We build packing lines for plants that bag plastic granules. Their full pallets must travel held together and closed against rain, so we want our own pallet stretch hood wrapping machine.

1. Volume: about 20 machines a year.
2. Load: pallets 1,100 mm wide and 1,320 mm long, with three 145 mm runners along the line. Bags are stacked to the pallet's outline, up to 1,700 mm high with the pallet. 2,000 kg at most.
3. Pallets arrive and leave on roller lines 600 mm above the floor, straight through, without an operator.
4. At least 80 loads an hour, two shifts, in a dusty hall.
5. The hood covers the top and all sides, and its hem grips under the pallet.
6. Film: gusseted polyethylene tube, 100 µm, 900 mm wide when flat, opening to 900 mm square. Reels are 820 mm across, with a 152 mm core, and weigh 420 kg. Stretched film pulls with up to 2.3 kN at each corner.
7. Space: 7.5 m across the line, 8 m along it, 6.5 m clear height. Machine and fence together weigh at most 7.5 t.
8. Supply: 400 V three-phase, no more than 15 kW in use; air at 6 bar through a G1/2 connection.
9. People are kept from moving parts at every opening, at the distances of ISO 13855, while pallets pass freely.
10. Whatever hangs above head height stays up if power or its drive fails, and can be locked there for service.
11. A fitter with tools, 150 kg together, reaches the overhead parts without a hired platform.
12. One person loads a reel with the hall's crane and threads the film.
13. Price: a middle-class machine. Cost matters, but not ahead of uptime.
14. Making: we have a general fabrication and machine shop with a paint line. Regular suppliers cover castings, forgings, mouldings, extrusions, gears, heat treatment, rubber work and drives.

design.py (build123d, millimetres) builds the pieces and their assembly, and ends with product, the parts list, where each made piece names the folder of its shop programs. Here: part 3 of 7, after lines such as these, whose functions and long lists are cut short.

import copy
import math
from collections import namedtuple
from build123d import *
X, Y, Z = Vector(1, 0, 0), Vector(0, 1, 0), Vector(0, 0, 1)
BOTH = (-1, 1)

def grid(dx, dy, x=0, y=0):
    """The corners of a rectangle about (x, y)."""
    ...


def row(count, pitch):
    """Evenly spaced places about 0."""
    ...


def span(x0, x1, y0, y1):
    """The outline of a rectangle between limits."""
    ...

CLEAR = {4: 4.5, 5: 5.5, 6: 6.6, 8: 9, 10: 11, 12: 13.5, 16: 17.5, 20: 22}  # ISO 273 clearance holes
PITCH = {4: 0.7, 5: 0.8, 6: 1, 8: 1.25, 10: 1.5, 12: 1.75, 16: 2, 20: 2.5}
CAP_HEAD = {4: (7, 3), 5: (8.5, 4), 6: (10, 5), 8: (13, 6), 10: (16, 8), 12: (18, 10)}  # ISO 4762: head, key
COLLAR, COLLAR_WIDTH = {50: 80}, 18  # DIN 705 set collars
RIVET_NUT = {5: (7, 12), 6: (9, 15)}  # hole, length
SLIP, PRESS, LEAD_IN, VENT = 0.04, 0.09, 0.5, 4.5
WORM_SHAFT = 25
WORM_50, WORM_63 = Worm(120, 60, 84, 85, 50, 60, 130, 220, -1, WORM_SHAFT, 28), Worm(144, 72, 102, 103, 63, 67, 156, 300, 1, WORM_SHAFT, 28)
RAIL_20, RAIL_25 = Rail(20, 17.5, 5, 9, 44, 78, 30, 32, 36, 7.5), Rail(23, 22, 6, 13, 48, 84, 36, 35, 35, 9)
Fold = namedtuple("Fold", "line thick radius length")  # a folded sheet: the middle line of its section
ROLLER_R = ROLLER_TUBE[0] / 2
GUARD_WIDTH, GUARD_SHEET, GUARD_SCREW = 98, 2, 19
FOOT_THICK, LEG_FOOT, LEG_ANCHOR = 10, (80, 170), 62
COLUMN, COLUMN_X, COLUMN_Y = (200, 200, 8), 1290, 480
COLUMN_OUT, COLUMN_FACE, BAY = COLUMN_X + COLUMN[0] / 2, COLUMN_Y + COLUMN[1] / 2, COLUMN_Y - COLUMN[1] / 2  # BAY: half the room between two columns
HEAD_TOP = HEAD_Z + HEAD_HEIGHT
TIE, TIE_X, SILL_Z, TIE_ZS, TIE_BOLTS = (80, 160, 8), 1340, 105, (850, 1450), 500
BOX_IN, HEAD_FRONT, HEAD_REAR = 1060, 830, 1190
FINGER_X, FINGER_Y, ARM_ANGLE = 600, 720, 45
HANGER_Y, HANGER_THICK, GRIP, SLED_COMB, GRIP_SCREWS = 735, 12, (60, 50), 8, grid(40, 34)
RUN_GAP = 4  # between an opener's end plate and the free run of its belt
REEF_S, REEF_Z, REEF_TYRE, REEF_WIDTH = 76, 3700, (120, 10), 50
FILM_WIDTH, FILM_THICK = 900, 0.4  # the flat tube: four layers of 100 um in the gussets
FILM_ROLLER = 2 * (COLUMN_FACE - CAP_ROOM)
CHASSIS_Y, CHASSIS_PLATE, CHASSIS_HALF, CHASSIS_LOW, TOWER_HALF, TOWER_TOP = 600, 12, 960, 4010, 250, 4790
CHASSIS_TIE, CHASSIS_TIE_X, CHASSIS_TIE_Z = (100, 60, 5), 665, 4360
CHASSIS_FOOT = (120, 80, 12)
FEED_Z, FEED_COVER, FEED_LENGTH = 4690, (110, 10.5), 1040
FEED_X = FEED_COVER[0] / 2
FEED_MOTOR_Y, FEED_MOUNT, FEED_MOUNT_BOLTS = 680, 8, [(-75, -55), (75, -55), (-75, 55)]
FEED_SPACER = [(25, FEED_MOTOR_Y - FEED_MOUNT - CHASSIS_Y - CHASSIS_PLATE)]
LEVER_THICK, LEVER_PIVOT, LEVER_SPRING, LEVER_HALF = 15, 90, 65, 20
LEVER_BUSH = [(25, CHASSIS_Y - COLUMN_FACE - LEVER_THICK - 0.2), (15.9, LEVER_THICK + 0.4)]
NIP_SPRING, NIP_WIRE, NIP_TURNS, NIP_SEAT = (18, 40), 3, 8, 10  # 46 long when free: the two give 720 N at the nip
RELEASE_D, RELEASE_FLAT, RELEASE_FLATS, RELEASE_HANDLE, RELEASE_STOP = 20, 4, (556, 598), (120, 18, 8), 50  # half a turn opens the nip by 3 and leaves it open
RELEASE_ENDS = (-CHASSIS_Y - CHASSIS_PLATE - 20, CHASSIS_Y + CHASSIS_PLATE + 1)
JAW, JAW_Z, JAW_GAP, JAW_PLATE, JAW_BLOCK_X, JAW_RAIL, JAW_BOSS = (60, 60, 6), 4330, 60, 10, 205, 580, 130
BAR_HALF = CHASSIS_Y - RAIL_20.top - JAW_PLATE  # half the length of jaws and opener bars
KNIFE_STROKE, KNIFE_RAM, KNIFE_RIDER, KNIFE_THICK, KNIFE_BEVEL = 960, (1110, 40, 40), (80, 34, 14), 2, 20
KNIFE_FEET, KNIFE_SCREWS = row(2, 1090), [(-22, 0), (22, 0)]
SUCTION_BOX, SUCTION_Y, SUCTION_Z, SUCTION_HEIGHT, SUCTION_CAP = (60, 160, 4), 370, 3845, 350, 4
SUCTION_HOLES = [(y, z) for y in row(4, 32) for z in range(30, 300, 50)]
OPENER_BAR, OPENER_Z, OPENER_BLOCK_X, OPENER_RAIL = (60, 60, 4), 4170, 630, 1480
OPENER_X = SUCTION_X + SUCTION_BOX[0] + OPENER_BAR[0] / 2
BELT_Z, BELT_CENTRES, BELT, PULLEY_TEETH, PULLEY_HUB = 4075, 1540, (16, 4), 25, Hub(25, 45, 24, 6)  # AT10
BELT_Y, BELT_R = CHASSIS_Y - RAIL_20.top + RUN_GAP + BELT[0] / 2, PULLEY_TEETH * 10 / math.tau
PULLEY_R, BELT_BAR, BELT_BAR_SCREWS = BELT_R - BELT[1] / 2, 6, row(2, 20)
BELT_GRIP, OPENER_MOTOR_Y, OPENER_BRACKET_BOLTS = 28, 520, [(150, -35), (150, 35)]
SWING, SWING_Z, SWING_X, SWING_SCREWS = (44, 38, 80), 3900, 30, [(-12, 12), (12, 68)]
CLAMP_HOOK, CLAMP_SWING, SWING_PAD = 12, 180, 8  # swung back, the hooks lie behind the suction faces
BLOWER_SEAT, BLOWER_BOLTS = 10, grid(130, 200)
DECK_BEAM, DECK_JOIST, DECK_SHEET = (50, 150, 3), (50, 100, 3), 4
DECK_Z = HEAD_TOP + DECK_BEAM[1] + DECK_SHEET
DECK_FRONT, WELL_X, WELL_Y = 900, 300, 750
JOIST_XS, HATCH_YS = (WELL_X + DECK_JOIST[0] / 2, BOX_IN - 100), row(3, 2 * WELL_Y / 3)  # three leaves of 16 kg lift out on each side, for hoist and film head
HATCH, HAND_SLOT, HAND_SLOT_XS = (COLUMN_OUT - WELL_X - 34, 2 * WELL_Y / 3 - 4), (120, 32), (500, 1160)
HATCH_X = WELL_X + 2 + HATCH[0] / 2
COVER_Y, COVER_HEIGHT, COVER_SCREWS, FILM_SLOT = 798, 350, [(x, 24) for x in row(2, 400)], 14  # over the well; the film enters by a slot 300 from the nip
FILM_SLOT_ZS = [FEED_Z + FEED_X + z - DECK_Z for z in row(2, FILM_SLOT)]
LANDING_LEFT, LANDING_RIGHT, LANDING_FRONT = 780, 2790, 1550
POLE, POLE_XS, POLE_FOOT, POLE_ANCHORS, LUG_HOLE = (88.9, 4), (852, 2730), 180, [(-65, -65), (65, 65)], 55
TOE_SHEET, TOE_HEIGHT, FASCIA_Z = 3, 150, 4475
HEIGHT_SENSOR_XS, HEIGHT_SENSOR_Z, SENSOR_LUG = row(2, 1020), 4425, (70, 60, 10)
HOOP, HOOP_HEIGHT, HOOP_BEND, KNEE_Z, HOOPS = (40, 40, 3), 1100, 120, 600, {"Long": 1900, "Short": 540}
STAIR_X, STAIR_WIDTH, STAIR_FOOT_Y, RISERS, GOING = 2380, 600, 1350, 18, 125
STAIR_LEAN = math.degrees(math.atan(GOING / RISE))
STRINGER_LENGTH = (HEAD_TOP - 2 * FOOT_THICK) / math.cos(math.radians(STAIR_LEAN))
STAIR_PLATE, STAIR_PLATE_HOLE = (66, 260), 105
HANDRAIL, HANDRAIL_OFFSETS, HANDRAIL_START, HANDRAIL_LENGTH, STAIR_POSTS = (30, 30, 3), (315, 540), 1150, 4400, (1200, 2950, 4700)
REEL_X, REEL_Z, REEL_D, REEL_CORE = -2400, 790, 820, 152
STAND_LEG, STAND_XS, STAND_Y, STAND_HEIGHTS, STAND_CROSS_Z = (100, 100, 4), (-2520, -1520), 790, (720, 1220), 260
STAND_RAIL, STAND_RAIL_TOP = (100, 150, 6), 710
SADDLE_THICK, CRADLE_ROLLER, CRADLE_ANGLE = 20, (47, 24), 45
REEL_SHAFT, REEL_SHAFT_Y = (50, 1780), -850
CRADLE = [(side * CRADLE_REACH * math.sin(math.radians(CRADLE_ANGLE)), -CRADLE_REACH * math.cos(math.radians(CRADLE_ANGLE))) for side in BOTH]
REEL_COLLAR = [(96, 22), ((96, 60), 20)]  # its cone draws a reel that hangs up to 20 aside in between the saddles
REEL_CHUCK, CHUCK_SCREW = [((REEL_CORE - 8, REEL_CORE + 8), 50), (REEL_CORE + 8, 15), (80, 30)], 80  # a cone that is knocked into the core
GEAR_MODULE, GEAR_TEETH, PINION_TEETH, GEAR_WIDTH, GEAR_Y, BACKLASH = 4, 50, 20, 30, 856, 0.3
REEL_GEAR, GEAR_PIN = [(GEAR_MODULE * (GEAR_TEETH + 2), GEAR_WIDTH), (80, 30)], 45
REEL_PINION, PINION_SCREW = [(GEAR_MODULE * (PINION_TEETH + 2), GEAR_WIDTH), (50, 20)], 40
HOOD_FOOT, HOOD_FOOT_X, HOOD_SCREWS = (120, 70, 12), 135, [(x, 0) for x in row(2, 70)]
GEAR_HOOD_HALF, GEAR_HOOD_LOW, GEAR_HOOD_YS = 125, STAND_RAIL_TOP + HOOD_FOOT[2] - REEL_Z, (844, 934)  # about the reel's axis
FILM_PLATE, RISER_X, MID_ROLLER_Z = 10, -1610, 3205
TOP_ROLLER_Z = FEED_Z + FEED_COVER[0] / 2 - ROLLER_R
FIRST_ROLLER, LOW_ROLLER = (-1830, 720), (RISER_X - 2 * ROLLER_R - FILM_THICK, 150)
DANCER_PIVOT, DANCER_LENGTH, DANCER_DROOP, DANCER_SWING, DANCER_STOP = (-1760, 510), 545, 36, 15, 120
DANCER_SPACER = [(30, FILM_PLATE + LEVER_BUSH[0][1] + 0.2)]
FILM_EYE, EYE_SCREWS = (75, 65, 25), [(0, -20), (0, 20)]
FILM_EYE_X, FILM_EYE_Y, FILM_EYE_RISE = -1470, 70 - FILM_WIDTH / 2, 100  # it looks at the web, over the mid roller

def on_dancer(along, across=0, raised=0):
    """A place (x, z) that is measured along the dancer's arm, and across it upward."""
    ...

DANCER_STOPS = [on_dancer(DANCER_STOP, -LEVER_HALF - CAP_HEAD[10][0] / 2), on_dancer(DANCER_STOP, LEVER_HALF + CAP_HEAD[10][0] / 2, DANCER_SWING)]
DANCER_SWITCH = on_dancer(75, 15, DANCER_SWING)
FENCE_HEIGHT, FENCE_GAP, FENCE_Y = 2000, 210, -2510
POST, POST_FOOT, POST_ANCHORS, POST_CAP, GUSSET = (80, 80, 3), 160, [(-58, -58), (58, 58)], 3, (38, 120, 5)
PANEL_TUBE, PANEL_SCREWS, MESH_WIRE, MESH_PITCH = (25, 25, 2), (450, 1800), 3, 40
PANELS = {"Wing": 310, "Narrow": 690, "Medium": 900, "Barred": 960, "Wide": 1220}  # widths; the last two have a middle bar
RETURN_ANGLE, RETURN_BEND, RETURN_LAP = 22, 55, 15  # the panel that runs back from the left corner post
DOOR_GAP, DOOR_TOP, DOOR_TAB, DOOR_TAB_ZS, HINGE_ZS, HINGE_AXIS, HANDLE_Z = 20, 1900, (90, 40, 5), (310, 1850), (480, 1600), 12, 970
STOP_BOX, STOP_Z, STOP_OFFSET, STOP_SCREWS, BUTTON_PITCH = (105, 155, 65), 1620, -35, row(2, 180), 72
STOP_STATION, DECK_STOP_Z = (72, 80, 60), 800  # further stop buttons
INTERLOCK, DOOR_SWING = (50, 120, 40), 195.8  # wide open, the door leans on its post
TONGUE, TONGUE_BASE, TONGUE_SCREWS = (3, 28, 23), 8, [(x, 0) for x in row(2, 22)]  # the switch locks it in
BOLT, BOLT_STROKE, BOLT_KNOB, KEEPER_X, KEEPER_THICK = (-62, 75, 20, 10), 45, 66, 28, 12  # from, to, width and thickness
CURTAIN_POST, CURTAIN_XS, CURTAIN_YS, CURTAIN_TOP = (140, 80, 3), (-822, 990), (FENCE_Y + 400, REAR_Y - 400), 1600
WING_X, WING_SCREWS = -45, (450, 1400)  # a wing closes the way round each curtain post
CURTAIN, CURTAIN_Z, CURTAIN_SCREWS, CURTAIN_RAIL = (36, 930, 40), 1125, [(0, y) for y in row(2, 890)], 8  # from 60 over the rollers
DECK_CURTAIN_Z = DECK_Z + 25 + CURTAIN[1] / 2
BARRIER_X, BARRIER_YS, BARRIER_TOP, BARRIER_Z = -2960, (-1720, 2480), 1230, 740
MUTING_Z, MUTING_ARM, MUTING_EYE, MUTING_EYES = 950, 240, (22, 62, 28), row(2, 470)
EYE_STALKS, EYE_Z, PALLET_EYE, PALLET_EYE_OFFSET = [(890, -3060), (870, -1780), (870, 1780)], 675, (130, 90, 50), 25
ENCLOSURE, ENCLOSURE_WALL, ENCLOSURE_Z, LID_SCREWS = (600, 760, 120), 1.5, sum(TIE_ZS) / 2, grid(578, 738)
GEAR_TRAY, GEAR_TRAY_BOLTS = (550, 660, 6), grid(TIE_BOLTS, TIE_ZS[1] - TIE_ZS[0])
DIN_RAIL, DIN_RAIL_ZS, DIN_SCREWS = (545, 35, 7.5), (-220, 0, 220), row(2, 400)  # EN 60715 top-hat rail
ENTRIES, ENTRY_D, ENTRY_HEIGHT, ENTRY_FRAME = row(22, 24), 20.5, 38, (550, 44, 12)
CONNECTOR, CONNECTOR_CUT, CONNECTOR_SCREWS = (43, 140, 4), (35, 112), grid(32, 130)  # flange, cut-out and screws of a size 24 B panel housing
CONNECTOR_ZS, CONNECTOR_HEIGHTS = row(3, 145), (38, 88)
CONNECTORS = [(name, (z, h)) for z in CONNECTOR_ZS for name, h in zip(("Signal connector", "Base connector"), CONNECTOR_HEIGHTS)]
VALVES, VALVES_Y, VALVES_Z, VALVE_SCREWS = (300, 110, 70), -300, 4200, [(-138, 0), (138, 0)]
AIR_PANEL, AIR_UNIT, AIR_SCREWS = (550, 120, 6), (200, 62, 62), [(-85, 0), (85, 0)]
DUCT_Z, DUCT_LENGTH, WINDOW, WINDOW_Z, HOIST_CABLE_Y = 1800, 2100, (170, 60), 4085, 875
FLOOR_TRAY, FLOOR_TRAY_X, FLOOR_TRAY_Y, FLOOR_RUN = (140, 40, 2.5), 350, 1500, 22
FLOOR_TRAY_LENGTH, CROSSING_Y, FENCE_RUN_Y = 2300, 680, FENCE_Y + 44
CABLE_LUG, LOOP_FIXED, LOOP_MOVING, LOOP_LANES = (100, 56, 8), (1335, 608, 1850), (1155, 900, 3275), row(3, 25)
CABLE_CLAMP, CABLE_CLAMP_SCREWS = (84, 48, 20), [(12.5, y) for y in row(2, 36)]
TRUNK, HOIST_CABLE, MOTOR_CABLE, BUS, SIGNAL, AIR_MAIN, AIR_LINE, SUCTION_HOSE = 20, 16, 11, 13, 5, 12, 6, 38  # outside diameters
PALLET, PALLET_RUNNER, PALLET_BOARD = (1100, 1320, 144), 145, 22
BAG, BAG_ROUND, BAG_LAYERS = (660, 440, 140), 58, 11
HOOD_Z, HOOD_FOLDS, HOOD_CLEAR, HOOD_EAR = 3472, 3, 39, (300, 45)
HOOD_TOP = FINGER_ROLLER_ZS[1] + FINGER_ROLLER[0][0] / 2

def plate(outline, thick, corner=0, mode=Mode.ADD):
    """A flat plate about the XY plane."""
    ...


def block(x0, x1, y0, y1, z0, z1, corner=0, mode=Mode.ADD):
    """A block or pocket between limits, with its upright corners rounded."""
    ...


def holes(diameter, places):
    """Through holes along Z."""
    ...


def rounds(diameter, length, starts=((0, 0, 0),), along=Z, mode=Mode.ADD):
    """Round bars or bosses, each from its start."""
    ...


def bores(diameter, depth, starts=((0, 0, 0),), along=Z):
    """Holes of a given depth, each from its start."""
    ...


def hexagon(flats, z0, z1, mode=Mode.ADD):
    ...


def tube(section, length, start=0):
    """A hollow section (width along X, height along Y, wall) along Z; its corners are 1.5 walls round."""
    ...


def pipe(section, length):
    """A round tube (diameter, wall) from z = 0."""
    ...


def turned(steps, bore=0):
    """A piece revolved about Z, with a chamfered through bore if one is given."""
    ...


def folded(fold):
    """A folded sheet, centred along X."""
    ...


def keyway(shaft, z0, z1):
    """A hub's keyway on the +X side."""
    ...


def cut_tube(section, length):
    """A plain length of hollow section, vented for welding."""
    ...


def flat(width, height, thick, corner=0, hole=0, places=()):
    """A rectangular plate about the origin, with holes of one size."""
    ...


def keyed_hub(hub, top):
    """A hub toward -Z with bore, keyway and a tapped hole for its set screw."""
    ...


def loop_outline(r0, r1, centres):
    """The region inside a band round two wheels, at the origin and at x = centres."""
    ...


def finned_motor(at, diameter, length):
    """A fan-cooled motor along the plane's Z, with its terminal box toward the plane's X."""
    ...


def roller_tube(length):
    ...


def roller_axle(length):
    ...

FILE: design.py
def make_film_roller_tube():
    return roller_tube(FILM_ROLLER)


def make_film_roller_axle():
    return roller_axle(2 * COLUMN_FACE)


def make_feed_motor_plate():
    with BuildPart() as piece:
        plate([(-95, -75), (95, -75), (95, -30), (55, 10), (55, 75), (-95, 75)], FEED_MOUNT, 12)
        Hole(23)
        holes(CLEAR[8], grid(WORM_50.bolts, WORM_50.bolts))
        holes(CLEAR[10], FEED_MOUNT_BOLTS)
    return piece.part


def make_feed_spacer():
    with BuildPart() as piece:
        turned(FEED_SPACER, CLEAR[10])
    return piece.part


def make_nip_lever():
    """The origin is on the pinch roller's axle."""
    with BuildPart() as piece:
        plate(span(-LEVER_HALF, LEVER_HALF, -LEVER_PIVOT - 24, LEVER_SPRING + 22), LEVER_THICK, 8)
        Hole(CLEAR[10] / 2)
        holes(16, [(0, -LEVER_PIVOT)])
        bores(6, 14, [(LEVER_HALF, LEVER_SPRING, 0)], -X)
        with Locations((0, 0, LEVER_THICK / 2)):
            CounterSinkHole(CLEAR[10] / 2, 11.2, counter_sink_angle=90)
        bores(6, 14, [(-LEVER_HALF, LEVER_SPRING, 0)], X)
    return piece.part


def make_lever_bush():
    with BuildPart() as piece:
        turned(LEVER_BUSH, 10.2)
    return piece.part


def make_release_shaft():
    """The nip levers lie on its flats; turned, its round pushes them back."""
    with BuildPart() as piece:
        rounds(RELEASE_D, RELEASE_ENDS[1] - RELEASE_ENDS[0], [(0, 0, RELEASE_ENDS[0])])
        bores(10, 25, [(0, 0, RELEASE_ENDS[1])], -Z)
        for end in BOTH:
            block(RELEASE_FLAT, RELEASE_D, -RELEASE_D, RELEASE_D, *sorted(end * z for z in RELEASE_FLATS), mode=Mode.SUBTRACT)
    return piece.part


def make_release_handle():
    length, half, thick = RELEASE_HANDLE
    with BuildPart() as piece:
        plate(span(-half - 2, length, -half, half), thick, 14)
        Hole(RELEASE_D / 2 + 0.15)
    return piece.part


# ================================================================ Film opener
def make_opener_bar():
    """It is the suction duct as well: X points away from the film, Y is up."""
    with BuildPart() as piece:
        tube(OPENER_BAR, 2 * BAR_HALF)
        bores(25, OPENER_BAR[2], [(-OPENER_BAR[0] / 2, -5, BAR_HALF + end * SUCTION_Y) for end in BOTH], X)
        bores(25, OPENER_BAR[2], [(OPENER_BAR[0] / 2, 0, BAR_HALF)], -X)
    return piece.part


def make_hose_spigot():
    with BuildPart() as piece:
        pipe((32, 3), 40)
    return piece.part


def make_opener_end_plate():
    """The origin is on the rail block; it is drilled for both runs of the belt."""
    near, low = OPENER_X - 38 - OPENER_BLOCK_X, BELT_Z - BELT_R - 28 - OPENER_Z
    with BuildPart() as piece:
        plate([(near, -38), (-32, low), (32, low), (32, 38), (near, 38)], JAW_PLATE, 5)
        holes(CLEAR[5], grid(RAIL_20.along, RAIL_20.across))
        holes(CLEAR[6], [(x, z + BELT_Z + run * BELT_R - OPENER_Z) for x, z in GRIP_SCREWS for run in BOTH])
    return piece.part


def make_suction_box():
    depth, _, wall = SUCTION_BOX
    with BuildPart() as piece:
        tube(SUCTION_BOX, SUCTION_HEIGHT)
        bores(7, wall, [(-depth / 2, y, z) for y, z in SUCTION_HOLES], X)
        bores(25, wall, [(depth / 2, 0, OPENER_Z - 5 - SUCTION_Z)], -X)
    return piece.part


def make_swing_pad():
    """It takes the actuator's screws, so that no hole breaks into the suction box."""
    return flat(SWING[0], SWING[2], SWING_PAD, 3, 5, [(x * flip, z - SWING[2] / 2) for x, z in SWING_SCREWS for flip in BOTH])


def make_suction_box_cap():
    return flat(SUCTION_BOX[0] - 4, SUCTION_BOX[1] - 4, SUCTION_CAP, 4)


def make_corner_clamp():
    """A hook that reaches round the suction box into the gusset; the origin is on the actuator's shaft."""
    face, edge = -SWING_X - FILM_THICK / 4, -SWING[1] / 2 - SWING_PAD
    with BuildPart() as piece:
        plate([(13, 13), (face - 11, 13), (face - 11, edge - 30), (face, edge - 30), (face, -13), (13, -13)], CLAMP_HOOK, 3)
        Hole(5)
        bores(6, 13, along=X)
    return piece.part


def make_belt_grip():
    """Two set screws press a toothed bar into the belt, whose back lies on the slot's wall."""
    with BuildPart() as piece:
        Box(*GRIP, BELT_GRIP, align=(Align.CENTER, Align.CENTER, Align.MAX))
        block(-GRIP[0] / 2, GRIP[0] / 2, -BELT[1] / 2, BELT[1] / 2 + BELT_BAR + 0.5, -BELT[0] - RUN_GAP, 0, mode=Mode.SUBTRACT)
        bores(6, 15, [(x, y, 0) for x, y in GRIP_SCREWS], -Z)
        bores(6, GRIP[1] / 2, [(x, 0, -BELT[0] / 2 - RUN_GAP) for x in BELT_BAR_SCREWS], Y)
    return piece.part


OPENER_BRACKET = Fold([(-62, 4), (95, 4), (95, CHASSIS_Y - OPENER_MOTOR_Y - 4), (172, CHASSIS_Y - OPENER_MOTOR_Y - 4)], 8, 10, 110)


def make_opener_motor_bracket():
    with BuildPart() as piece:
        folded(OPENER_BRACKET)
        holes(46, [(0, 0)])
        holes(CLEAR[8], grid(WORM_50.bolts, WORM_50.bolts))
        holes(19, [(z, x) for x, z in OPENER_BRACKET_BOLTS])  # 9 of travel tensions the belt
    return piece.part


def make_pulley(bore=0):
    """A flanged AT10 pulley; its teeth, the belt's and the clamp bars' are left off"""
    with BuildPart() as piece:
        Cylinder(PULLEY_R, BELT[0] + 2)
        rounds(2 * PULLEY_R + 8, 1, [(0, 0, BELT[0] / 2 + 1), (0, 0, -BELT[0] / 2 - 2)])
        Hole(bore / 2) if bore else keyed_hub(PULLEY_HUB, BELT[0])
    return piece.part


def make_belt():
    with BuildPart() as piece:
        for r, mode in ((PULLEY_R + BELT[1], Mode.ADD), (PULLEY_R + SLIP, Mode.SUBTRACT)):
            extrude(loop_outline(r, r, BELT_CENTRES), BELT[0] / 2, both=True, mode=mode)
    return piece.part


def make_nip_spring():
    """As fitted, with ground ends."""
    diameter, length = NIP_SPRING
    with BuildPart() as piece:
        with BuildLine():
            coil = Helix(length / NIP_TURNS, length, (diameter - NIP_WIRE) / 2)
        with BuildSketch(Plane(coil @ 0, z_dir=coil % 0)):
            Circle(NIP_WIRE / 2)
        sweep(is_frenet=True)
        split(bisect_by=Plane.XY)
        split(bisect_by=Plane.XY.offset(length), keep=Keep.BOTTOM)
    return piece.part


def make_rodless_cylinder():
    length, width, height = KNIFE_RAM
    run = (KNIFE_STROKE + KNIFE_RIDER[0]) / 2
    with BuildPart() as piece:
        block(-length / 2, length / 2, -width / 2, width / 2, 0, 8)
        block(-run - 15, run + 15, -width / 2, width / 2, 0, height)
        bores(25, 2 * run, [(-run, 0, height / 2)], X)
        block(-run, run, -4, 4, height / 2, height, mode=Mode.SUBTRACT)
        holes(CLEAR[6], [(x, 0) for x in KNIFE_FEET])
    return piece.part


def make_rodless_rider():
    (length, width, height), top = KNIFE_RIDER, KNIFE_RAM[2]
    with BuildPart() as piece:
        rounds(25 - 2 * SLIP, length, [(-length / 2, 0, top / 2)], X)
        block(-length / 2, length / 2, SLIP - 4, 4 - SLIP, top / 2, top + 1)
        block(-length / 2, length / 2, -width / 2, width / 2, top + SLIP, top + height)
        bores(5, 11, [(x, y, top + height) for x, y in KNIFE_SCREWS], -Z)
    return piece.part


def make_swing_actuator():
    with BuildPart() as piece:
        block(-SWING[0] / 2, SWING[0] / 2, -SWING[1] / 2, SWING[1] / 2, 0, SWING[2], 4)
        bores(10 + 2 * SLIP, 50)
        bores(CLEAR[5], SWING[1], [(x * flip, -SWING[1] / 2, z) for x, z in SWING_SCREWS for flip in BOTH], Y)
    return piece.part


def make_blower():
    """A side-channel blower on its foot, its motor along Y."""
    with BuildPart() as piece:
        block(-80, 80, -115, 115, 0, 10, 8)
        block(-45, 45, -90, 90, 0, 90)
        finned_motor(Plane((0, -60, 135), x_dir=Z, z_dir=Y), 130, 200)
        rounds(250, 60, [(0, -180, 135)], Y)
        fillet(piece.edges().filter_by(GeomType.CIRCLE).filter_by(lambda e: e.radius > 120), 22)
        rounds(110, 70, [(0, -125, 135)], Y)
        rounds(40, 140, [(-70, 0, 45)], X)
        holes(CLEAR[8], BLOWER_BOLTS)
    return piece.part


# ================================================================ Deck, landing and stair
def make_deck_front_beam():
    return cut_tube(DECK_BEAM, COLUMN_OUT + LANDING_RIGHT)


def make_deck_side_beam():
    return cut_tube(DECK_BEAM, DECK_FRONT - DECK_BEAM[0] + HEAD_REAR)


def make_deck_cross_beam():
    return cut_tube(DECK_BEAM, 2 * (COLUMN_OUT - DECK_BEAM[0]))


def make_deck_joist():
    with BuildPart() as piece:
        tube(DECK_JOIST, 2 * WELL_Y)
        bores(RIVET_NUT[6][0], DECK_JOIST[2], [(0, DECK_JOIST[1] / 2, WELL_Y + y) for y in HATCH_YS], -Y)
    return piece.part


def make_deck_bearer():
    return cut_tube(HANDRAIL, JOIST_XS[1] - JOIST_XS[0] - DECK_JOIST[0])


def make_landing_beam():
    return cut_tube(DECK_BEAM, LANDING_RIGHT - LANDING_LEFT)


def make_landing_joist():
    return cut_tube(DECK_BEAM, LANDING_FRONT - DECK_BEAM[0] - DECK_FRONT)


def make_landing_lug():
    return flat(60, *CHASSIS_FOOT[1:], 4, 12, [(0, LUG_HOLE - CHASSIS_FOOT[1] / 2)])


def make_deck_front_plate():
    """It leaves the right end of the front beam to the landing plate. Tread plate, drawn smooth"""
    front, step = WELL_Y - DECK_FRONT, WELL_Y - DECK_FRONT + DECK_BEAM[0]
    with BuildPart() as piece:
        plate([(-COLUMN_OUT, 0), (-COLUMN_OUT, front), (LANDING_LEFT, front), (LANDING_LEFT, step), (COLUMN_OUT, step), (COLUMN_OUT, 0)], DECK_SHEET)
        holes(RIVET_NUT[6][0], [(x, WELL_Y - COVER_Y - y) for x, y in COVER_SCREWS])
    return piece.part


def make_deck_rear_plate():
    return flat(2 * COLUMN_OUT, HEAD_REAR - WELL_Y, DECK_SHEET, 0, RIVET_NUT[6][0], [(x, COVER_Y + y - (HEAD_REAR + WELL_Y) / 2) for x, y in COVER_SCREWS])


def deck_leaf(slots):
    add(flat(*HATCH, DECK_SHEET, 3, 7.5, [(x - HATCH_X, 0) for x in JOIST_XS]))
    with BuildSketch() as grips, Locations(*[(x - HATCH_X, 0) for x in slots]):
        SlotOverall(*HAND_SLOT)
    extrude(grips.sketch, DECK_SHEET, both=True, mode=Mode.SUBTRACT)


def make_deck_right_plate():
    """Three lie on the right, and two on the left."""
    with BuildPart() as piece:
        deck_leaf(HAND_SLOT_XS)
    return piece.part


def make_deck_left_plate():
    """The blower stands through it."""
    blower = CHASSIS_TIE_X - HATCH_X
    with BuildPart() as piece:
        deck_leaf(HAND_SLOT_XS[1:])
        plate(span(blower - 140, blower + 240, -195, 155), DECK_SHEET, 30, Mode.SUBTRACT)
    return piece.part


WELL_COVER = Fold([(x * (WELL_X - GUARD_SHEET / 2), z) for x, z in ((-1, FILM_SLOT_ZS[1]), (-1, COVER_HEIGHT), (1, COVER_HEIGHT), (1, 0))], GUARD_SHEET, 3, 2 * COVER_Y)
WELL_COVER_END = Fold([(GUARD_SHEET / 2, COVER_HEIGHT + GUARD_SHEET / 2), (GUARD_SHEET / 2, GUARD_SHEET / 2), (40, GUARD_SHEET / 2)], GUARD_SHEET, 3, 2 * WELL_X)


def make_well_cover():
    with BuildPart() as piece:
        folded(WELL_COVER)
    return piece.part


def make_well_cover_end():
    with BuildPart() as piece:
        folded(WELL_COVER_END)
        holes(7.5, COVER_SCREWS)
    return piece.part


def make_well_kerb():
    """It closes the cover's side under the film; the deck is on y = 0."""
    edge = [(WELL_Y - 5, -40), (WELL_Y - 5, 1), (COVER_Y - 2, 1), (COVER_Y - 2, FILM_SLOT_ZS[0])]
    with BuildPart() as piece:
        plate(edge + [(-y, z) for y, z in edge[::-1]], TOE_SHEET)
    return piece.part


def make_curtain_rail():
    """Welded to a guard's post, it takes a light curtain or a stop button."""
    with BuildPart() as piece:
        plate(span(-14, 14, -CURTAIN[1] / 2, CURTAIN[1] / 2), CURTAIN_RAIL, 3)
        holes(5, CURTAIN_SCREWS)
        holes(6, [(0, DECK_Z + DECK_STOP_Z - DECK_CURTAIN_Z + y) for y in STOP_SCREWS])
    return piece.part


def make_landing_plate():
    return flat(LANDING_RIGHT - LANDING_LEFT, LANDING_FRONT - DECK_FRONT + DECK_BEAM[0], DECK_SHEET)


def make_fascia():
    return flat(COLUMN_OUT + LANDING_LEFT - 5, DECK_Z + TOE_HEIGHT - FASCIA_Z, TOE_SHEET, 5)


def make_sensor_lug():
    return flat(*SENSOR_LUG, 5, 30, [(0, 0)])


def make_pole():
    with BuildPart() as piece:
        pipe(POLE, HEAD_TOP - 2 * FOOT_THICK)
        bores(VENT, POLE[0], [(0, 0, 100)], Y)
    return piece.part


def make_pole_foot():
    return flat(POLE_FOOT, POLE_FOOT, FOOT_THICK, 10, CLEAR[12], POLE_ANCHORS)


def make_pole_cap():
    reach = DECK_BEAM[0] / 2 + LUG_HOLE
    with BuildPart() as piece:
        plate(span(-55, 55, -55, reach + 25), FOOT_THICK, 10)
        holes(CLEAR[12], [(-20, reach)])
    return piece.part


def hoop(width):
    """Posts and top rail of a guard, bent from one tube."""
    top = HOOP_HEIGHT - HOOP[1] / 2
    with BuildPart() as piece:
        with BuildLine(Plane.XZ):
            FilletPolyline((0, 0), (0, top), (width, top), (width, 0), radius=HOOP_BEND)
        with BuildSketch():
            RectangleRounded(*HOOP[:2], 1.5 * HOOP[2])
            RectangleRounded(HOOP[0] - 2 * HOOP[2], HOOP[1] - 2 * HOOP[2], 0.5 * HOOP[2], mode=Mode.SUBTRACT)
        sweep()
    return piece.part


def make_long_guard_hoop():
    return hoop(HOOPS["Long"])


def make_short_guard_hoop():
    return hoop(HOOPS["Short"])


def make_long_knee_rail():
    return cut_tube(HANDRAIL, HOOPS["Long"] - HOOP[0])


def make_short_knee_rail():
    return cut_tube(HANDRAIL, HOOPS["Short"] - HOOP[0])


def make_long_toe_board():
    return flat(HOOPS["Long"] - HOOP[0], TOE_HEIGHT - 10, TOE_SHEET)


def make_short_toe_board():
    return flat(HOOPS["Short"] - HOOP[0], TOE_HEIGHT - 10, TOE_SHEET)


def make_stringer():
    with BuildPart() as piece:
        tube(DECK_BEAM, STRINGER_LENGTH + 200, -100)
        upright = Z.rotate(Axis.X, -STAIR_LEAN)
        split(bisect_by=Plane((0, 0, 0), z_dir=upright), keep=Keep.TOP)
        split(bisect_by=Plane((0, 0, STRINGER_LENGTH), z_dir=upright), keep=Keep.BOTTOM)
        bores(VENT, DECK_BEAM[2], [(0, -DECK_BEAM[1] / 2, 200)], Y)
    return piece.part


def make_stair_plate():
    return flat(*STAIR_PLATE, FOOT_THICK, 6, CLEAR[12], [(0, -STAIR_PLATE_HOLE)])


TREAD = Fold([(-80, -38), (-80, -1.5), (80, -1.5), (80, -38)], 3, 3, STAIR_WIDTH)


def make_tread():
    with BuildPart() as piece:
        folded(TREAD)
    return piece.part


def make_stair_post():
    with BuildPart() as piece:
        tube(HANDRAIL, HANDRAIL_OFFSETS[1] + 75)
    return piece.part


def make_handrail():
    with BuildPart() as piece:
        tube(HANDRAIL, HANDRAIL_LENGTH)
    return piece.part


# ================================================================ Reel stand and film path
def make_stand_short_leg():
    return cut_tube(STAND_LEG, STAND_HEIGHTS[0] - FOOT_THICK)


def make_stand_tall_leg():
    return cut_tube(STAND_LEG, STAND_HEIGHTS[1] - FOOT_THICK)


def make_stand_cap():
    return flat(STAND_LEG[0] - 4, STAND_LEG[1] - 4, 4, 4)

def make_stand_rail():
    start, length = STAND_XS[0] + STAND_LEG[0] / 2, STAND_XS[1] - STAND_XS[0] - STAND_LEG[0]
    with BuildPart() as piece:
        tube(STAND_RAIL, length)
        bores(VENT, STAND_RAIL[2], [(0, -STAND_RAIL[1] / 2, length / 2)], Y)
        bores(6, STAND_RAIL[2], [(0, STAND_RAIL[1] / 2, REEL_X + HOOD_FOOT_X + x - start) for x, _ in HOOD_SCREWS], -Y)
    return piece.part


def make_stand_cross_tube():
    return cut_tube(STAND_LEG, 2 * STAND_Y - STAND_LEG[1])


def make_reel_saddle():
    low = STAND_RAIL_TOP - REEL_Z
    with BuildPart() as piece:
        plate([(-62, low), (62, low), (62, 95), (52, 95), (27, 30), (27, 0), (-27, 0), (-27, 30), (-52, 95), (-62, 95)], SADDLE_THICK)
        Hole(27)
        holes(20, CRADLE)
    return piece.part


def make_reel_shaft():
    with BuildPart() as piece:
        rounds(*REEL_SHAFT)
        bores(12, REEL_SHAFT[0], [(-REEL_SHAFT[0] / 2, 0, GEAR_Y + GEAR_PIN - REEL_SHAFT_Y)], X)
    return piece.part


def make_reel_collar():
    with BuildPart() as piece:
        turned(REEL_COLLAR, REEL_SHAFT[0] + 0.1)
        bores(10, 50, [(0, 0, REEL_COLLAR[0][1] / 2)], -X)
    return piece.part


def make_reel_chuck():
    with BuildPart() as piece:
        turned(REEL_CHUCK, REEL_SHAFT[0] + 0.1)
        bores(10, 45, [(0, 0, CHUCK_SCREW)], -X)
    return piece.part


def spur_teeth(teeth):
    """Cuts the gaps of a 20 degree involute gear into a blank that stands on z = 0."""
    r = GEAR_MODULE * teeth / 2
    base, root, past = r * math.cos(math.radians(20)), r - 1.25 * GEAR_MODULE, r + 1.2 * GEAR_MODULE
    involute = lambda radius: math.tan(a := math.acos(min(base / radius, 1))) - a
    half_gap = lambda radius: (math.pi * GEAR_MODULE / 2 + BACKLASH) / (2 * r) + involute(radius) - involute(r)
    on_flank = lambda radius, side: (radius * math.cos(half_gap(radius)), side * radius * math.sin(half_gap(radius)))
    start = max(base, root)
    with BuildSketch() as gap:
        with BuildLine():
            for side in BOTH:
                Spline([on_flank(start + (past - start) * k / 5, side) for k in range(6)])
            Polyline(*dict.fromkeys([on_flank(start, -1), on_flank(root, -1), on_flank(root, 1), on_flank(start, 1)]))
            Line(on_flank(past, -1), on_flank(past, 1))
        make_face()
        fillet(gap.vertices().group_by(Axis.X)[0], 0.95 * root * half_gap(root))
    with BuildSketch() as gaps, PolarLocations(0, teeth, 180 / teeth):
        add(gap.sketch)
    extrude(gaps.sketch, GEAR_WIDTH, dir=Z, mode=Mode.SUBTRACT)


def make_reel_gear():
    with BuildPart() as piece:
        turned(REEL_GEAR, REEL_SHAFT[0] + 0.04)
        spur_teeth(GEAR_TEETH)
        bores(12, 90, [(-45, 0, GEAR_PIN)], X)
    return piece.part


def make_reel_pinion():
    with BuildPart() as piece:
        turned(REEL_PINION, WORM_SHAFT + 0.02)
        spur_teeth(PINION_TEETH)
        keyway(WORM_SHAFT, 0, 50)
        bores(6, 30, [(0, 0, PINION_SCREW)], -X)
    return piece.part


GEAR_HOOD = Fold([(side * GEAR_HOOD_HALF, z) for side in BOTH for z in (GEAR_HOOD_HALF, GEAR_HOOD_LOW)[::side]], GUARD_SHEET, GUARD_SHEET, GEAR_HOOD_YS[1] - GEAR_HOOD_YS[0])
PINION_GUARD = Fold([(-GEAR_HOOD_HALF, GEAR_HOOD_LOW - 2), (-78, -100), (-78, -212), (80, -212)], GUARD_SHEET, GUARD_SHEET, 78)


def make_gear_hood():
    with BuildPart() as piece:
        folded(GEAR_HOOD)
    return piece.part


def make_gear_hood_face():
    edge = GEAR_HOOD_HALF + GUARD_SHEET / 2
    with BuildPart() as piece:
        plate(span(-edge, edge, GEAR_HOOD_LOW, edge), GUARD_SHEET, 4)
    return piece.part


def make_gear_hood_back():
    """It straddles the reel's shaft."""
    edge, heel = GEAR_HOOD_HALF + GUARD_SHEET / 2, HOOD_FOOT_X + HOOD_FOOT[0] / 2
    with BuildPart() as piece:
        plate([(-edge, GEAR_HOOD_LOW), (heel, GEAR_HOOD_LOW), (heel, GEAR_HOOD_LOW + 20), (edge, edge), (-edge, edge)], GUARD_SHEET, 4)
        with BuildSketch() as slot, Locations((0, GEAR_HOOD_LOW / 2)):
            SlotCenterToCenter(-GEAR_HOOD_LOW, REEL_SHAFT[0] + 6, rotation=90)
        extrude(slot.sketch, GUARD_SHEET, both=True, mode=Mode.SUBTRACT)
    return piece.part


def make_gear_hood_foot():
    with BuildPart() as piece:
        plate(span(-HOOD_FOOT[0] / 2, HOOD_FOOT[0] / 2, -HOOD_FOOT[1] / 2, GEAR_HOOD_YS[0] - STAND_Y), HOOD_FOOT[2], 4)
        holes(CLEAR[6], HOOD_SCREWS)
    return piece.part


def make_pinion_guard():
    with BuildPart() as piece:
        folded(PINION_GUARD)
    return piece.part


def make_unwind_plate():
    """It carries the first and the low film roller and the dancer's pivot, which is the origin."""
    about = lambda places: [(x - DANCER_PIVOT[0], z - DANCER_PIVOT[1]) for x, z in places]
    with BuildPart() as piece:
        plate([(470, -410), (470, 260), (-120, 260), (-170, -70), (-70, -130), (75, 40), (300, 40), (300, -310), (20, -310), (20, -410)], FILM_PLATE, 15)
        holes(CLEAR[10], about([FIRST_ROLLER, LOW_ROLLER]))
        holes(10, about([DANCER_PIVOT, *DANCER_STOPS]))
        holes(18, about([DANCER_SWITCH]))
    return piece.part


def make_mid_roller_bracket():
    reach = -RISER_X - COLUMN_X
    with BuildPart() as piece:
        plate([(-40, -35), (reach, -90), (reach, 45), (-40, 45)], FILM_PLATE, 15)
        Hole(CLEAR[10] / 2)
    return piece.part


def make_film_sensor_arm():
    """The origin is on the sensor."""
    root = -COLUMN_FACE - FILM_EYE_Y
    with BuildPart() as piece:
        plate([(root, -FILM_EYE_RISE - 30), (40, -35), (40, 35), (-40, 35), (root, 30 - FILM_EYE_RISE)], CURTAIN_RAIL)
        holes(5, EYE_SCREWS)
    return piece.part


def make_top_roller_bracket():
    reach, top = -RISER_X - COLUMN_OUT, HEAD_TOP - 20 - TOP_ROLLER_Z
    with BuildPart() as piece:
        plate([(-40, 40), (-40, -40), (reach - 60, top - 220), (reach, top - 220), (reach, top), (40, 40)], FILM_PLATE, 8)
        Hole(CLEAR[10] / 2)
    return piece.part


def make_dancer_arm():
    with BuildPart() as piece:
        plate(span(-26, DANCER_LENGTH + 22, -LEVER_HALF, LEVER_HALF), LEVER_THICK, 12)
        Hole(8)
        holes(CLEAR[10], [(DANCER_LENGTH, 0)])
    return piece.part


def make_dancer_spacer():
    with BuildPart() as piece:
        turned(DANCER_SPACER, CLEAR[10])
    return piece.part


def make_cradle_roller():
    """Stud and ring are drawn as one solid"""
    with BuildPart() as piece:
        rounds(20, SADDLE_THICK, along=-Z)
        turned([(30, 1), CRADLE_ROLLER])
        hexagon(8, 18, 25, Mode.SUBTRACT)
    return piece.part


def make_sensor_box(size, screws, d=5):
    """A housed switch or sensor that stands on z = 0, with sunk seats for two screws."""
    with BuildPart() as piece:
        block(-size[0] / 2, size[0] / 2, -size[1] / 2, size[1] / 2, 0, size[2], 5)
        with Locations(*[(x, y, size[2]) for x, y in screws]):
            CounterBoreHole(CLEAR[d] / 2, d, size[2] - 20)
    return piece.part


# ================================================================ Fence, door and light curtains
def make_fence_post():
    with BuildPart() as piece:
        tube(POST, FENCE_HEIGHT - FOOT_THICK)
        for way in (X, Y, -X, -Y):
            bores(RIVET_NUT[6][0], POST[2], [way * POST[0] / 2 + Z * (z - FOOT_THICK) for z in PANEL_SCREWS], -way)
        bores(RIVET_NUT[6][0], POST[2], [(0, -POST[1] / 2, STOP_Z + z - FOOT_THICK) for z in STOP_SCREWS], Y)
    return piece.part


def make_post_foot():
    return flat(POST_FOOT, POST_FOOT, FOOT_THICK, 10, CLEAR[12], POST_ANCHORS)


def make_post_gusset():
    with BuildPart() as piece:
        plate([(0, 0), (GUSSET[0], 0), (GUSSET[0], 15), (6, GUSSET[1]), (0, GUSSET[1])], GUSSET[2])
    return piece.part


def make_post_cap():
    return flat(POST[0] - 2, POST[1] - 2, POST_CAP, 4)


def make_door_lintel():
    return cut_tube(POST, PANELS["Narrow"] + 2 * DOOR_GAP)


def screwed_stile(top, screws):
    with BuildPart() as piece:
        tube(PANEL_TUBE, top - FENCE_GAP - 2 * PANEL_TUBE[1])
        for side, hole in zip(BOTH, (CLEAR[6], CAP_HEAD[6][0] + 1)):  # the head passes the inner wall, and clamps the one on the post
            bores(hole, PANEL_TUBE[2], [(side * PANEL_TUBE[0] / 2, 0, z - FENCE_GAP - PANEL_TUBE[1]) for z in screws], X * -side)
    return piece.part


def make_panel_stile():
    return screwed_stile(FENCE_HEIGHT, PANEL_SCREWS)


def make_wing_stile():
    return screwed_stile(CURTAIN_TOP, WING_SCREWS)


def make_door_stile():
    with BuildPart() as piece:
        tube(PANEL_TUBE, DOOR_TOP - FENCE_GAP - 2 * PANEL_TUBE[1])
        bores(RIVET_NUT[5][0], PANEL_TUBE[2], [(0, -PANEL_TUBE[1] / 2, HANDLE_Z + z - FENCE_GAP - PANEL_TUBE[1]) for _, z in EYE_SCREWS], Y)
    return piece.part


def panel_rail(size):
    with BuildPart() as piece:
        tube(PANEL_TUBE, PANELS[size])
    return piece.part


def make_wing_panel_rail():
    return panel_rail("Wing")


def make_narrow_panel_rail():
    return panel_rail("Narrow")


def make_medium_panel_rail():
    return panel_rail("Medium")


def make_barred_panel_rail():
    return panel_rail("Barred")


def make_wide_panel_rail():
    return panel_rail("Wide")


RETURN_TAB = Fold([(-RETURN_BEND - 20, 0), (0, 0), (45 * math.cos(math.radians(RETURN_ANGLE)), 45 * math.sin(math.radians(RETURN_ANGLE)))], 3, 3, 50)


def make_return_tab():
    with BuildPart() as piece:
        folded(RETURN_TAB)
        holes(CLEAR[6], [(0, -RETURN_BEND)])
    return piece.part


def make_door_tab():
    return flat(*DOOR_TAB, 5)


def make_curtain_post():
    with BuildPart() as piece:
        tube(CURTAIN_POST, CURTAIN_TOP - FOOT_THICK)
        bores(RIVET_NUT[5][0], CURTAIN_POST[2], [(CURTAIN_POST[0] / 2, y, CURTAIN_Z + z - FOOT_THICK) for y, z in CURTAIN_SCREWS], -X)
        for side in BOTH:
            bores(RIVET_NUT[6][0], CURTAIN_POST[2], [(WING_X, side * CURTAIN_POST[1] / 2, z - FOOT_THICK) for z in WING_SCREWS], Y * -side)
    return piece.part


def make_barrier_post():
    with BuildPart() as piece:
        tube(POST, BARRIER_TOP - FOOT_THICK)
        bores(RIVET_NUT[5][0], POST[2], [(POST[0] / 2, y, BARRIER_Z + z - FOOT_THICK) for y, z in CURTAIN_SCREWS], -X)
    return piece.part


def make_curtain_post_cap():
    return flat(CURTAIN_POST[0] - 2, CURTAIN_POST[1] - 2, POST_CAP, 4)


def make_muting_arm():
    with BuildPart() as piece:
        tube(HANDRAIL, MUTING_ARM)
        bores(RIVET_NUT[5][0], HANDRAIL[2], [(HANDRAIL[0] / 2, 0, MUTING_EYES[1] - CURTAIN_POST[1] / 2 + z) for _, z in EYE_SCREWS], -X)
    return piece.part


def make_photocell_stalk():
    with BuildPart() as piece:
        tube(HANDRAIL, EYE_Z + 40 - FOOT_THICK)
        bores(RIVET_NUT[5][0], HANDRAIL[2], [(0, -HANDRAIL[1] / 2, EYE_Z + z - FOOT_THICK) for _, z in EYE_SCREWS], Y)
    return piece.part


def make_mesh(width, top=FENCE_HEIGHT):
    """Welded wire mesh about the origin, lying on z = 0; its wires are drawn square and in one layer"""
    across, up = (int((size - 6) // MESH_PITCH) for size in (width, top - FENCE_GAP))
    wide, high = width - PANEL_TUBE[0], top - FENCE_GAP - PANEL_TUBE[1]
    opening = Wire.make_rect(wide / across - MESH_WIRE, high / up - MESH_WIRE)
    openings = [opening.moved(Pos(x, y)) for x in row(across, wide / across) for y in row(up, high / up)]
    with BuildPart() as piece:
        extrude(Face(Wire.make_rect(wide + MESH_WIRE, high + MESH_WIRE), openings), MESH_WIRE, dir=Z, clean=False)
    return piece.part


def make_hinge_half(pin):
    """Half a weld-on hinge; its leaf lies on y = HINGE_AXIS."""
    z0, way = (-50, 1) if pin else (0, -1)
    with BuildPart() as piece:
        rounds(20, 50, [(0, 0, z0)])
        block(*sorted((0, way * 34)), 0, HINGE_AXIS, z0, z0 + 50)
        rounds(10, 40) if pin else bores(10.2, 44)
    return piece.part


def make_door_handle():
    first, last, width, thick = BOLT
    with BuildPart() as piece:
        block(-15, 150, -50, 50, 0, 20, 10)
        rounds(22, 55, [(40, 0, 0)])
        rounds(22, 130, [(29, 0, 55)], X)
        holes(CLEAR[5], EYE_SCREWS)
        block(first, last + BOLT_STROKE, -width / 2 - 0.2, width / 2 + 0.2, 4.8, thick + 5.2, mode=Mode.SUBTRACT)
        block(BOLT_KNOB - 6, BOLT_KNOB + 7 + BOLT_STROKE, -6.5, 6.5, thick, 20, mode=Mode.SUBTRACT)
    return piece.part


def make_door_bolt():
    first, last, width, thick = BOLT
    with BuildPart() as piece:
        block(first, last, -width / 2, width / 2, 5, thick + 5)
        chamfer(piece.faces().sort_by(Axis.X)[0].edges(), 2)
        rounds(12, 30, [(BOLT_KNOB, 0, 5)])
    return piece.part


def make_door_keeper():
    """A staple that stands on the post along y = 0."""
    _, _, width, thick = BOLT
    with BuildPart() as piece:
        plate(span(-32, 32, 0, 30), KEEPER_THICK)
        plate(span(-width / 2 - 4, width / 2 + 4, -10, thick + 5.5), KEEPER_THICK, 2, Mode.SUBTRACT)
    return piece.part


TONGUE_BRACKET = Fold([(x, -y) for x, y in ((70, 0), *[(x, INTERLOCK[2] + TONGUE_BASE + 3) for x in (70, -22)])], 4, 4, 50)


def make_tongue_bracket():
    """It reaches from the door's stile round to the front of the switch."""
    with BuildPart() as piece:
        folded(TONGUE_BRACKET)
        holes(CLEAR[5], [(z, x) for x, z in TONGUE_SCREWS])
    return piece.part


def make_switch_tongue():
    thick, width, length = TONGUE
    with BuildPart() as piece:
        block(-18, 18, -18, 18, 0, TONGUE_BASE, 3)
        block(-thick / 2, thick / 2, -width / 2, width / 2, -length, 0)
        holes(5, TONGUE_SCREWS)
    return piece.part


def make_door_switch():
    thick, width, length = TONGUE
    with BuildPart() as piece:
        add(make_sensor_box(INTERLOCK, [(0, y) for y in row(2, PANEL_SCREWS[1] - STOP_Z - STOP_SCREWS[1])], 6))
        block(-thick, thick, -width / 2 - 2, width / 2 + 2, INTERLOCK[2] - length - 2, INTERLOCK[2], mode=Mode.SUBTRACT)
    return piece.part


def make_button_box(size, offset, buttons):
    width, height, depth = size
    with BuildPart() as piece:
        block(offset - width / 2, offset + width / 2, -height / 2, height / 2, 0, depth, 10)
        block(-12, 12, STOP_SCREWS[0] - 10, STOP_SCREWS[1] + 10, 0, 5, 4)
        holes(CLEAR[6], [(0, y) for y in STOP_SCREWS])
        bores(22, 30, [(offset, y, depth) for y in row(buttons, BUTTON_PITCH)], -Z)
    return piece.part


# ================================================================ Electrics and air
def make_gear_tray():
    with BuildPart() as piece:
        add(flat(*GEAR_TRAY, 8, CLEAR[8], GEAR_TRAY_BOLTS))
        holes(5, [(x, z) for x in DIN_SCREWS for z in DIN_RAIL_ZS])
    return piece.part


def make_air_panel():
    with BuildPart() as piece:
        add(flat(*AIR_PANEL, 8, CLEAR[8], [(x, 0) for x in row(2, TIE_BOLTS)]))
        holes(5, AIR_SCREWS)
    return piece.part


def make_cable_duct():
    with BuildPart() as piece:
        tube(DECK_BEAM, DUCT_LENGTH)
    return piece.part


def make_cable_lug():
    with BuildPart() as piece:
        add(flat(*CABLE_LUG, 3, 5, CABLE_CLAMP_SCREWS))
        plate(span(-39, 39, -12, 12), CABLE_LUG[2], 10, Mode.SUBTRACT)
    return piece.part


def make_cable_clamp():
    """It takes the loop's weight and holds its lines clear of the lug's edges; its halves are drawn as one"""
    with BuildPart() as piece:
        block(*row(2, CABLE_CLAMP[0]), *row(2, CABLE_CLAMP[1]), 0, CABLE_CLAMP[2], 5)
        holes(CLEAR[5], CABLE_CLAMP_SCREWS)
        for d, lane in zip((TRUNK, BUS, AIR_MAIN), LOOP_LANES):
            holes(d + 0.2, [(lane, 0)])
    return piece.part


TRAY = Fold([(side * (FLOOR_TRAY[0] - FLOOR_TRAY[2]) / 2, z) for side in BOTH for z in (FLOOR_TRAY[2] / 2, FLOOR_TRAY[1])[::side]], FLOOR_TRAY[2], 2.5, FLOOR_TRAY_LENGTH)
TRAY_ANCHORS = [(x, 48) for x in row(2, FLOOR_TRAY_LENGTH - 200)]


def make_floor_tray():
    with BuildPart() as piece:
        folded(TRAY)
        holes(CLEAR[6], TRAY_ANCHORS)
    return piece.part


def make_enclosure():
    width, height, depth = ENCLOSURE
    x, y = width / 2 - ENCLOSURE_WALL, height / 2 - ENCLOSURE_WALL
    with BuildPart() as piece:
        block(-width / 2, width / 2, -height / 2, height / 2, 0, depth, 3)
        block(-x, x, -y, y, ENCLOSURE_WALL, depth, 1.5, Mode.SUBTRACT)
        with Locations(*[(*place, depth - 6) for place in LID_SCREWS]):
            Box(20, 20, 12)
        block(x - 4, x, -230, 230, CONNECTOR_HEIGHTS[0] - 25, CONNECTOR_HEIGHTS[1] + 25)
        holes(CLEAR[8], GEAR_TRAY_BOLTS)
        bores(6, 12, [(*place, depth) for place in LID_SCREWS], -Z)
        bores(ENTRY_D, height, [(place, -height / 2, ENTRY_HEIGHT) for place in ENTRIES], Y)
        with Locations(*[(width / 2, *place) for _, place in CONNECTORS]):
            Box(12, *CONNECTOR_CUT[::-1], mode=Mode.SUBTRACT)
        bores(4, 6, [(width / 2, z + dz, h + dh) for _, (z, h) in CONNECTORS for dh, dz in CONNECTOR_SCREWS], -X)
    return piece.part


def make_connector():
    width, length, flange = CONNECTOR
    with BuildPart() as piece:
        block(-width / 2, width / 2, -length / 2, length / 2, 0, flange, 3)
        block(-width / 2, width / 2, 11 - length / 2, length / 2 - 11, 0, 29, 5)
        block(*row(2, CONNECTOR_CUT[0] - 1), *row(2, CONNECTOR_CUT[1] - 1), -12, 0)
        holes(CLEAR[4], CONNECTOR_SCREWS)
    return piece.part


def make_din_rail():
    length, width, height = DIN_RAIL
    with BuildPart() as piece:
        block(-length / 2, length / 2, -13.5, 13.5, 0, height)
        block(-length / 2, length / 2, -width / 2, width / 2, height - 1, height)
        block(-length / 2, length / 2, -12.5, 12.5, 1, height, mode=Mode.SUBTRACT)
        holes(CLEAR[5], [(x, 0) for x in DIN_SCREWS])
    return piece.part


def make_rail_module(slices, pitch, width, height):
    """A row of terminals or modules whose feet clip round the top-hat rail."""
    half, (_, rail, top) = slices * pitch / 2, DIN_RAIL
    with BuildPart() as piece:
        block(-half, half, -width / 2, width / 2, 3, top + height)
        block(-half, half, -rail / 2, rail / 2, top - 1, top, mode=Mode.SUBTRACT)
        block(-half, half, -15, 15, 0, top, mode=Mode.SUBTRACT)
        with Locations(*[(x, 0, top + height) for x in row(slices - 1, pitch)]):
            Box(1, width, 8, mode=Mode.SUBTRACT)
    return piece.part


def make_valve_terminal():
    with BuildPart() as piece:
        add(make_sensor_box(VALVES, VALVE_SCREWS))
        with Locations(*[(x, 0, VALVES[2]) for x in row(11, 22)]):
            Box(2, VALVES[1], 40, mode=Mode.SUBTRACT)
    return piece.part


def make_air_unit():
    """Shut-off valve, filter with its bowl, regulator with knob and gauge, and dump valve."""
    width, height, depth = AIR_UNIT
    with BuildPart() as piece:
        add(make_sensor_box(AIR_UNIT, AIR_SCREWS))
        rounds(52, 150, [(0, 0, depth / 2)], -Y)
        rounds(44, 100, [(x, 0, depth / 2) for x in (0, 55)], Y)
        rounds(50, depth + 25)
        bores(20.96, 9, [(width / 2, 0, depth / 2)], -X)  # G1/2 inlet
    return piece.part


# ================================================================ What the machine works on
def make_pallet():
    width, length, height = PALLET
    runners, blocks = row(3, (width - PALLET_RUNNER) / 2), row(3, (length - 145) / 2)
    with BuildPart() as piece:
        with Locations(*[(x, 0, PALLET_BOARD / 2) for x in runners]):
            Box(PALLET_RUNNER, length, PALLET_BOARD)
        with Locations(*[(x, y, (height - PALLET_BOARD) / 2) for x in runners for y in blocks]):
            Box(PALLET_RUNNER, 145, height - 3 * PALLET_BOARD)
        with Locations(*[(0, y, height - 1.5 * PALLET_BOARD) for y in blocks]):
            Box(width, 145, PALLET_BOARD)
        with Locations(*[(x, 0, height - PALLET_BOARD / 2) for x in row(7, (width - 125) / 6)]):
            Box(125, length, PALLET_BOARD)
    return piece.part


def make_bag_layer():
    """Five bags: two lengthwise and three across."""
    with BuildPart() as bag:
        Box(*BAG)
        fillet(bag.edges(), BAG_ROUND)
    with BuildPart() as piece:
        with Locations(*[(BAG[1] / 2, y) for y in row(3, BAG[1])]):
            add(bag.part)
        with Locations(*[Pos(-BAG[0] / 2, y) * Rot(Z=90) for y in row(2, BAG[0])]):
            add(bag.part)
    return piece.part


def hood_body(grown):
    """The room inside the hood, grown by so much; the seam's ear stands along the middle of its top."""
    x, y, top = FINGER_X + HOOD_CLEAR + grown, FINGER_Y + HOOD_CLEAR + grown, HOOD_TOP - HOOD_Z + grown / 3
    corner = 2 * (HOOD_CLEAR + grown) - (REEF_S - REEF_TYRE[0] / 2 - HOOD_FOLDS + grown) * math.sqrt(2)
    with BuildPart() as room:
        with BuildSketch(Plane.XZ):
            with BuildLine():
                Spline((-HOOD_EAR[0], top), (0, top + HOOD_EAR[1]), (HOOD_EAR[0], top), tangents=[(1, 0), (1, 0)])
                Polyline((HOOD_EAR[0], top), (x, top), (x, 0), (-x, 0), (-x, top), (-HOOD_EAR[0], top))
            make_face()
        extrude(amount=y, both=True)
        chamfer(room.edges().filter_by(Axis.Z), corner)
    return room.part


def make_hood():
    """The stretched hood, gathered in folds on the four fingers."""
    outside, inside = hood_body(HOOD_FOLDS), hood_body(0)
    with BuildPart() as piece:
        add(outside)
        add(inside, mode=Mode.SUBTRACT)
    return piece.part


def make_film_web():
    """The flat tube from the reel, round its rollers, to the cut end above the jaws; drawn at rest"""
    r = ROLLER_R + FILM_THICK / 2
    wheels = [((REEL_X, REEL_Z), -(REEL_D + FILM_THICK) / 2), (on_dancer(DANCER_LENGTH), -r), (FIRST_ROLLER, r), (LOW_ROLLER, -r),
              ((RISER_X, TOP_ROLLER_Z), r), ((-FEED_X, FEED_Z + FILM_THICK), FEED_X), ((0, HEAD_TOP + 20), 0)]  # a positive radius turns it clockwise
    with BuildPart() as piece:
        with BuildSketch(Plane.XZ):
            with BuildLine():
                ends = []
                for skin in row(2, FILM_THICK):
                    runs = []
                    for (a, ra), (b, rb) in zip(wheels, wheels[1:]):
                        way = Vector(b) - Vector(a)
                        out = way.normalized().rotate(Axis.Z, math.degrees(math.acos((ra - rb) / way.length)))
                        runs.append(Line(Vector(a) + out * (ra + skin), Vector(b) + out * (rb + skin)))
                    for before, after in zip(runs, runs[1:]):
                        TangentArc(before @ 1, after @ 0, tangent=before % 1)
                    ends.append((runs[0] @ 0, runs[-1] @ 1))
                for a, b in zip(*ends):
                    Line(a, b)
            make_face()
        extrude(amount=FILM_WIDTH / 2, both=True)
    return piece.part


# ================================================================ Putting it together
# Set screws, piston rods, and all screws on drives and moving parts are fitted with medium threadlocker.
PLACES, BODIES, EARTH_LEADS = {}, {"frame": []}, {}
JOINS, JOINTS, COUPLES, DRIVES, CABLES, ORDER = [], [], [], [], [], []
LISTS = {"mounted": [], "tools": [], "stops": [], "followers": [], "springs": [], "carries": []}

MOTOR_750 = "worm gear motor size 63, 40:1, 400 V 0.75 kW, with brake and encoder"
MOTOR_1100 = "worm gear motor size 75, 40:1, 400 V 1.1 kW, with brake and multiturn absolute encoder"
MOTOR_REEL = "worm gear motor size 63, 7.5:1, 400 V 0.75 kW, with brake and encoder"
GUIDE_20, GUIDE_25 = "linear ball rail guide size 20 with wipers", "linear ball rail guide size 25 with wipers"
CYLINDER_SLIDE = "pneumatic cylinder ISO 15552 40 x 100 with reed switches"


def made(folder, material, finish, **more):
    return {"folder": folder, "material": material, "finish": finish, **more}


def bought(name, finish, grams, threads=(), material="steel", **more):
    return {"bought": name, "finish": finish, "material": material, "grams": grams, **({"threads": threads} if threads else {}), **more}


def threads(d, depth, starts=((0, 0, 0),), along=-Z, male=False, pitch=0):
    return [{"male": male, "d": d, "pitch": pitch or PITCH[d], "from": list(p), "to": list(Vector(p) + along * depth)} for p in starts]


def worm_threads(worm):
    return [t for side in BOTH for t in threads(8, 14, [(x, y, side * worm.width / 2) for x, y in grid(worm.bolts, worm.bolts)], Z * -side)]


def hub_thread(hub):
    return threads(hub.screw, (hub.diameter - hub.bore) / 2, [(-hub.diameter / 2, 0, hub.screw - hub.length)], X)


def insert_thread(unit):
    return threads(6, (unit.ring - unit.bore) / 2, [(-unit.ring / 2, 0, unit.ring_height - 5)], X)


def collar_thread(bore):
    return threads(10, (COLLAR[bore] - bore) / 2, [(-COLLAR[bore] / 2, 0, COLLAR_WIDTH / 2)], X)


def button_threads(height, offset=0, buttons=1, male=False):
    """The M22 x 1 collar of a push button."""
    return threads(22, 12, [(offset, y, height) for y in row(buttons, BUTTON_PITCH)], male=male, pitch=1)


def block_threads(rail):
    return threads(rail.screw, rail.tapped, [(x, y, rail.top) for x, y in grid(rail.along, rail.across)])


def ram_threads(ram):
    return threads(ram.screw, 16, [(x, y, 0) for x, y in grid(ram.bolts, ram.bolts)])


def rod_thread(ram):
    return threads(ram.thread, 2 * ram.thread, along=Z, male=True, pitch=ram.pitch)


def copies(name, piece):
    return [place * piece for place in PLACES[name]]


def listed(vector, digits=6):
    return [round(v, digits) + 0 for v in vector]
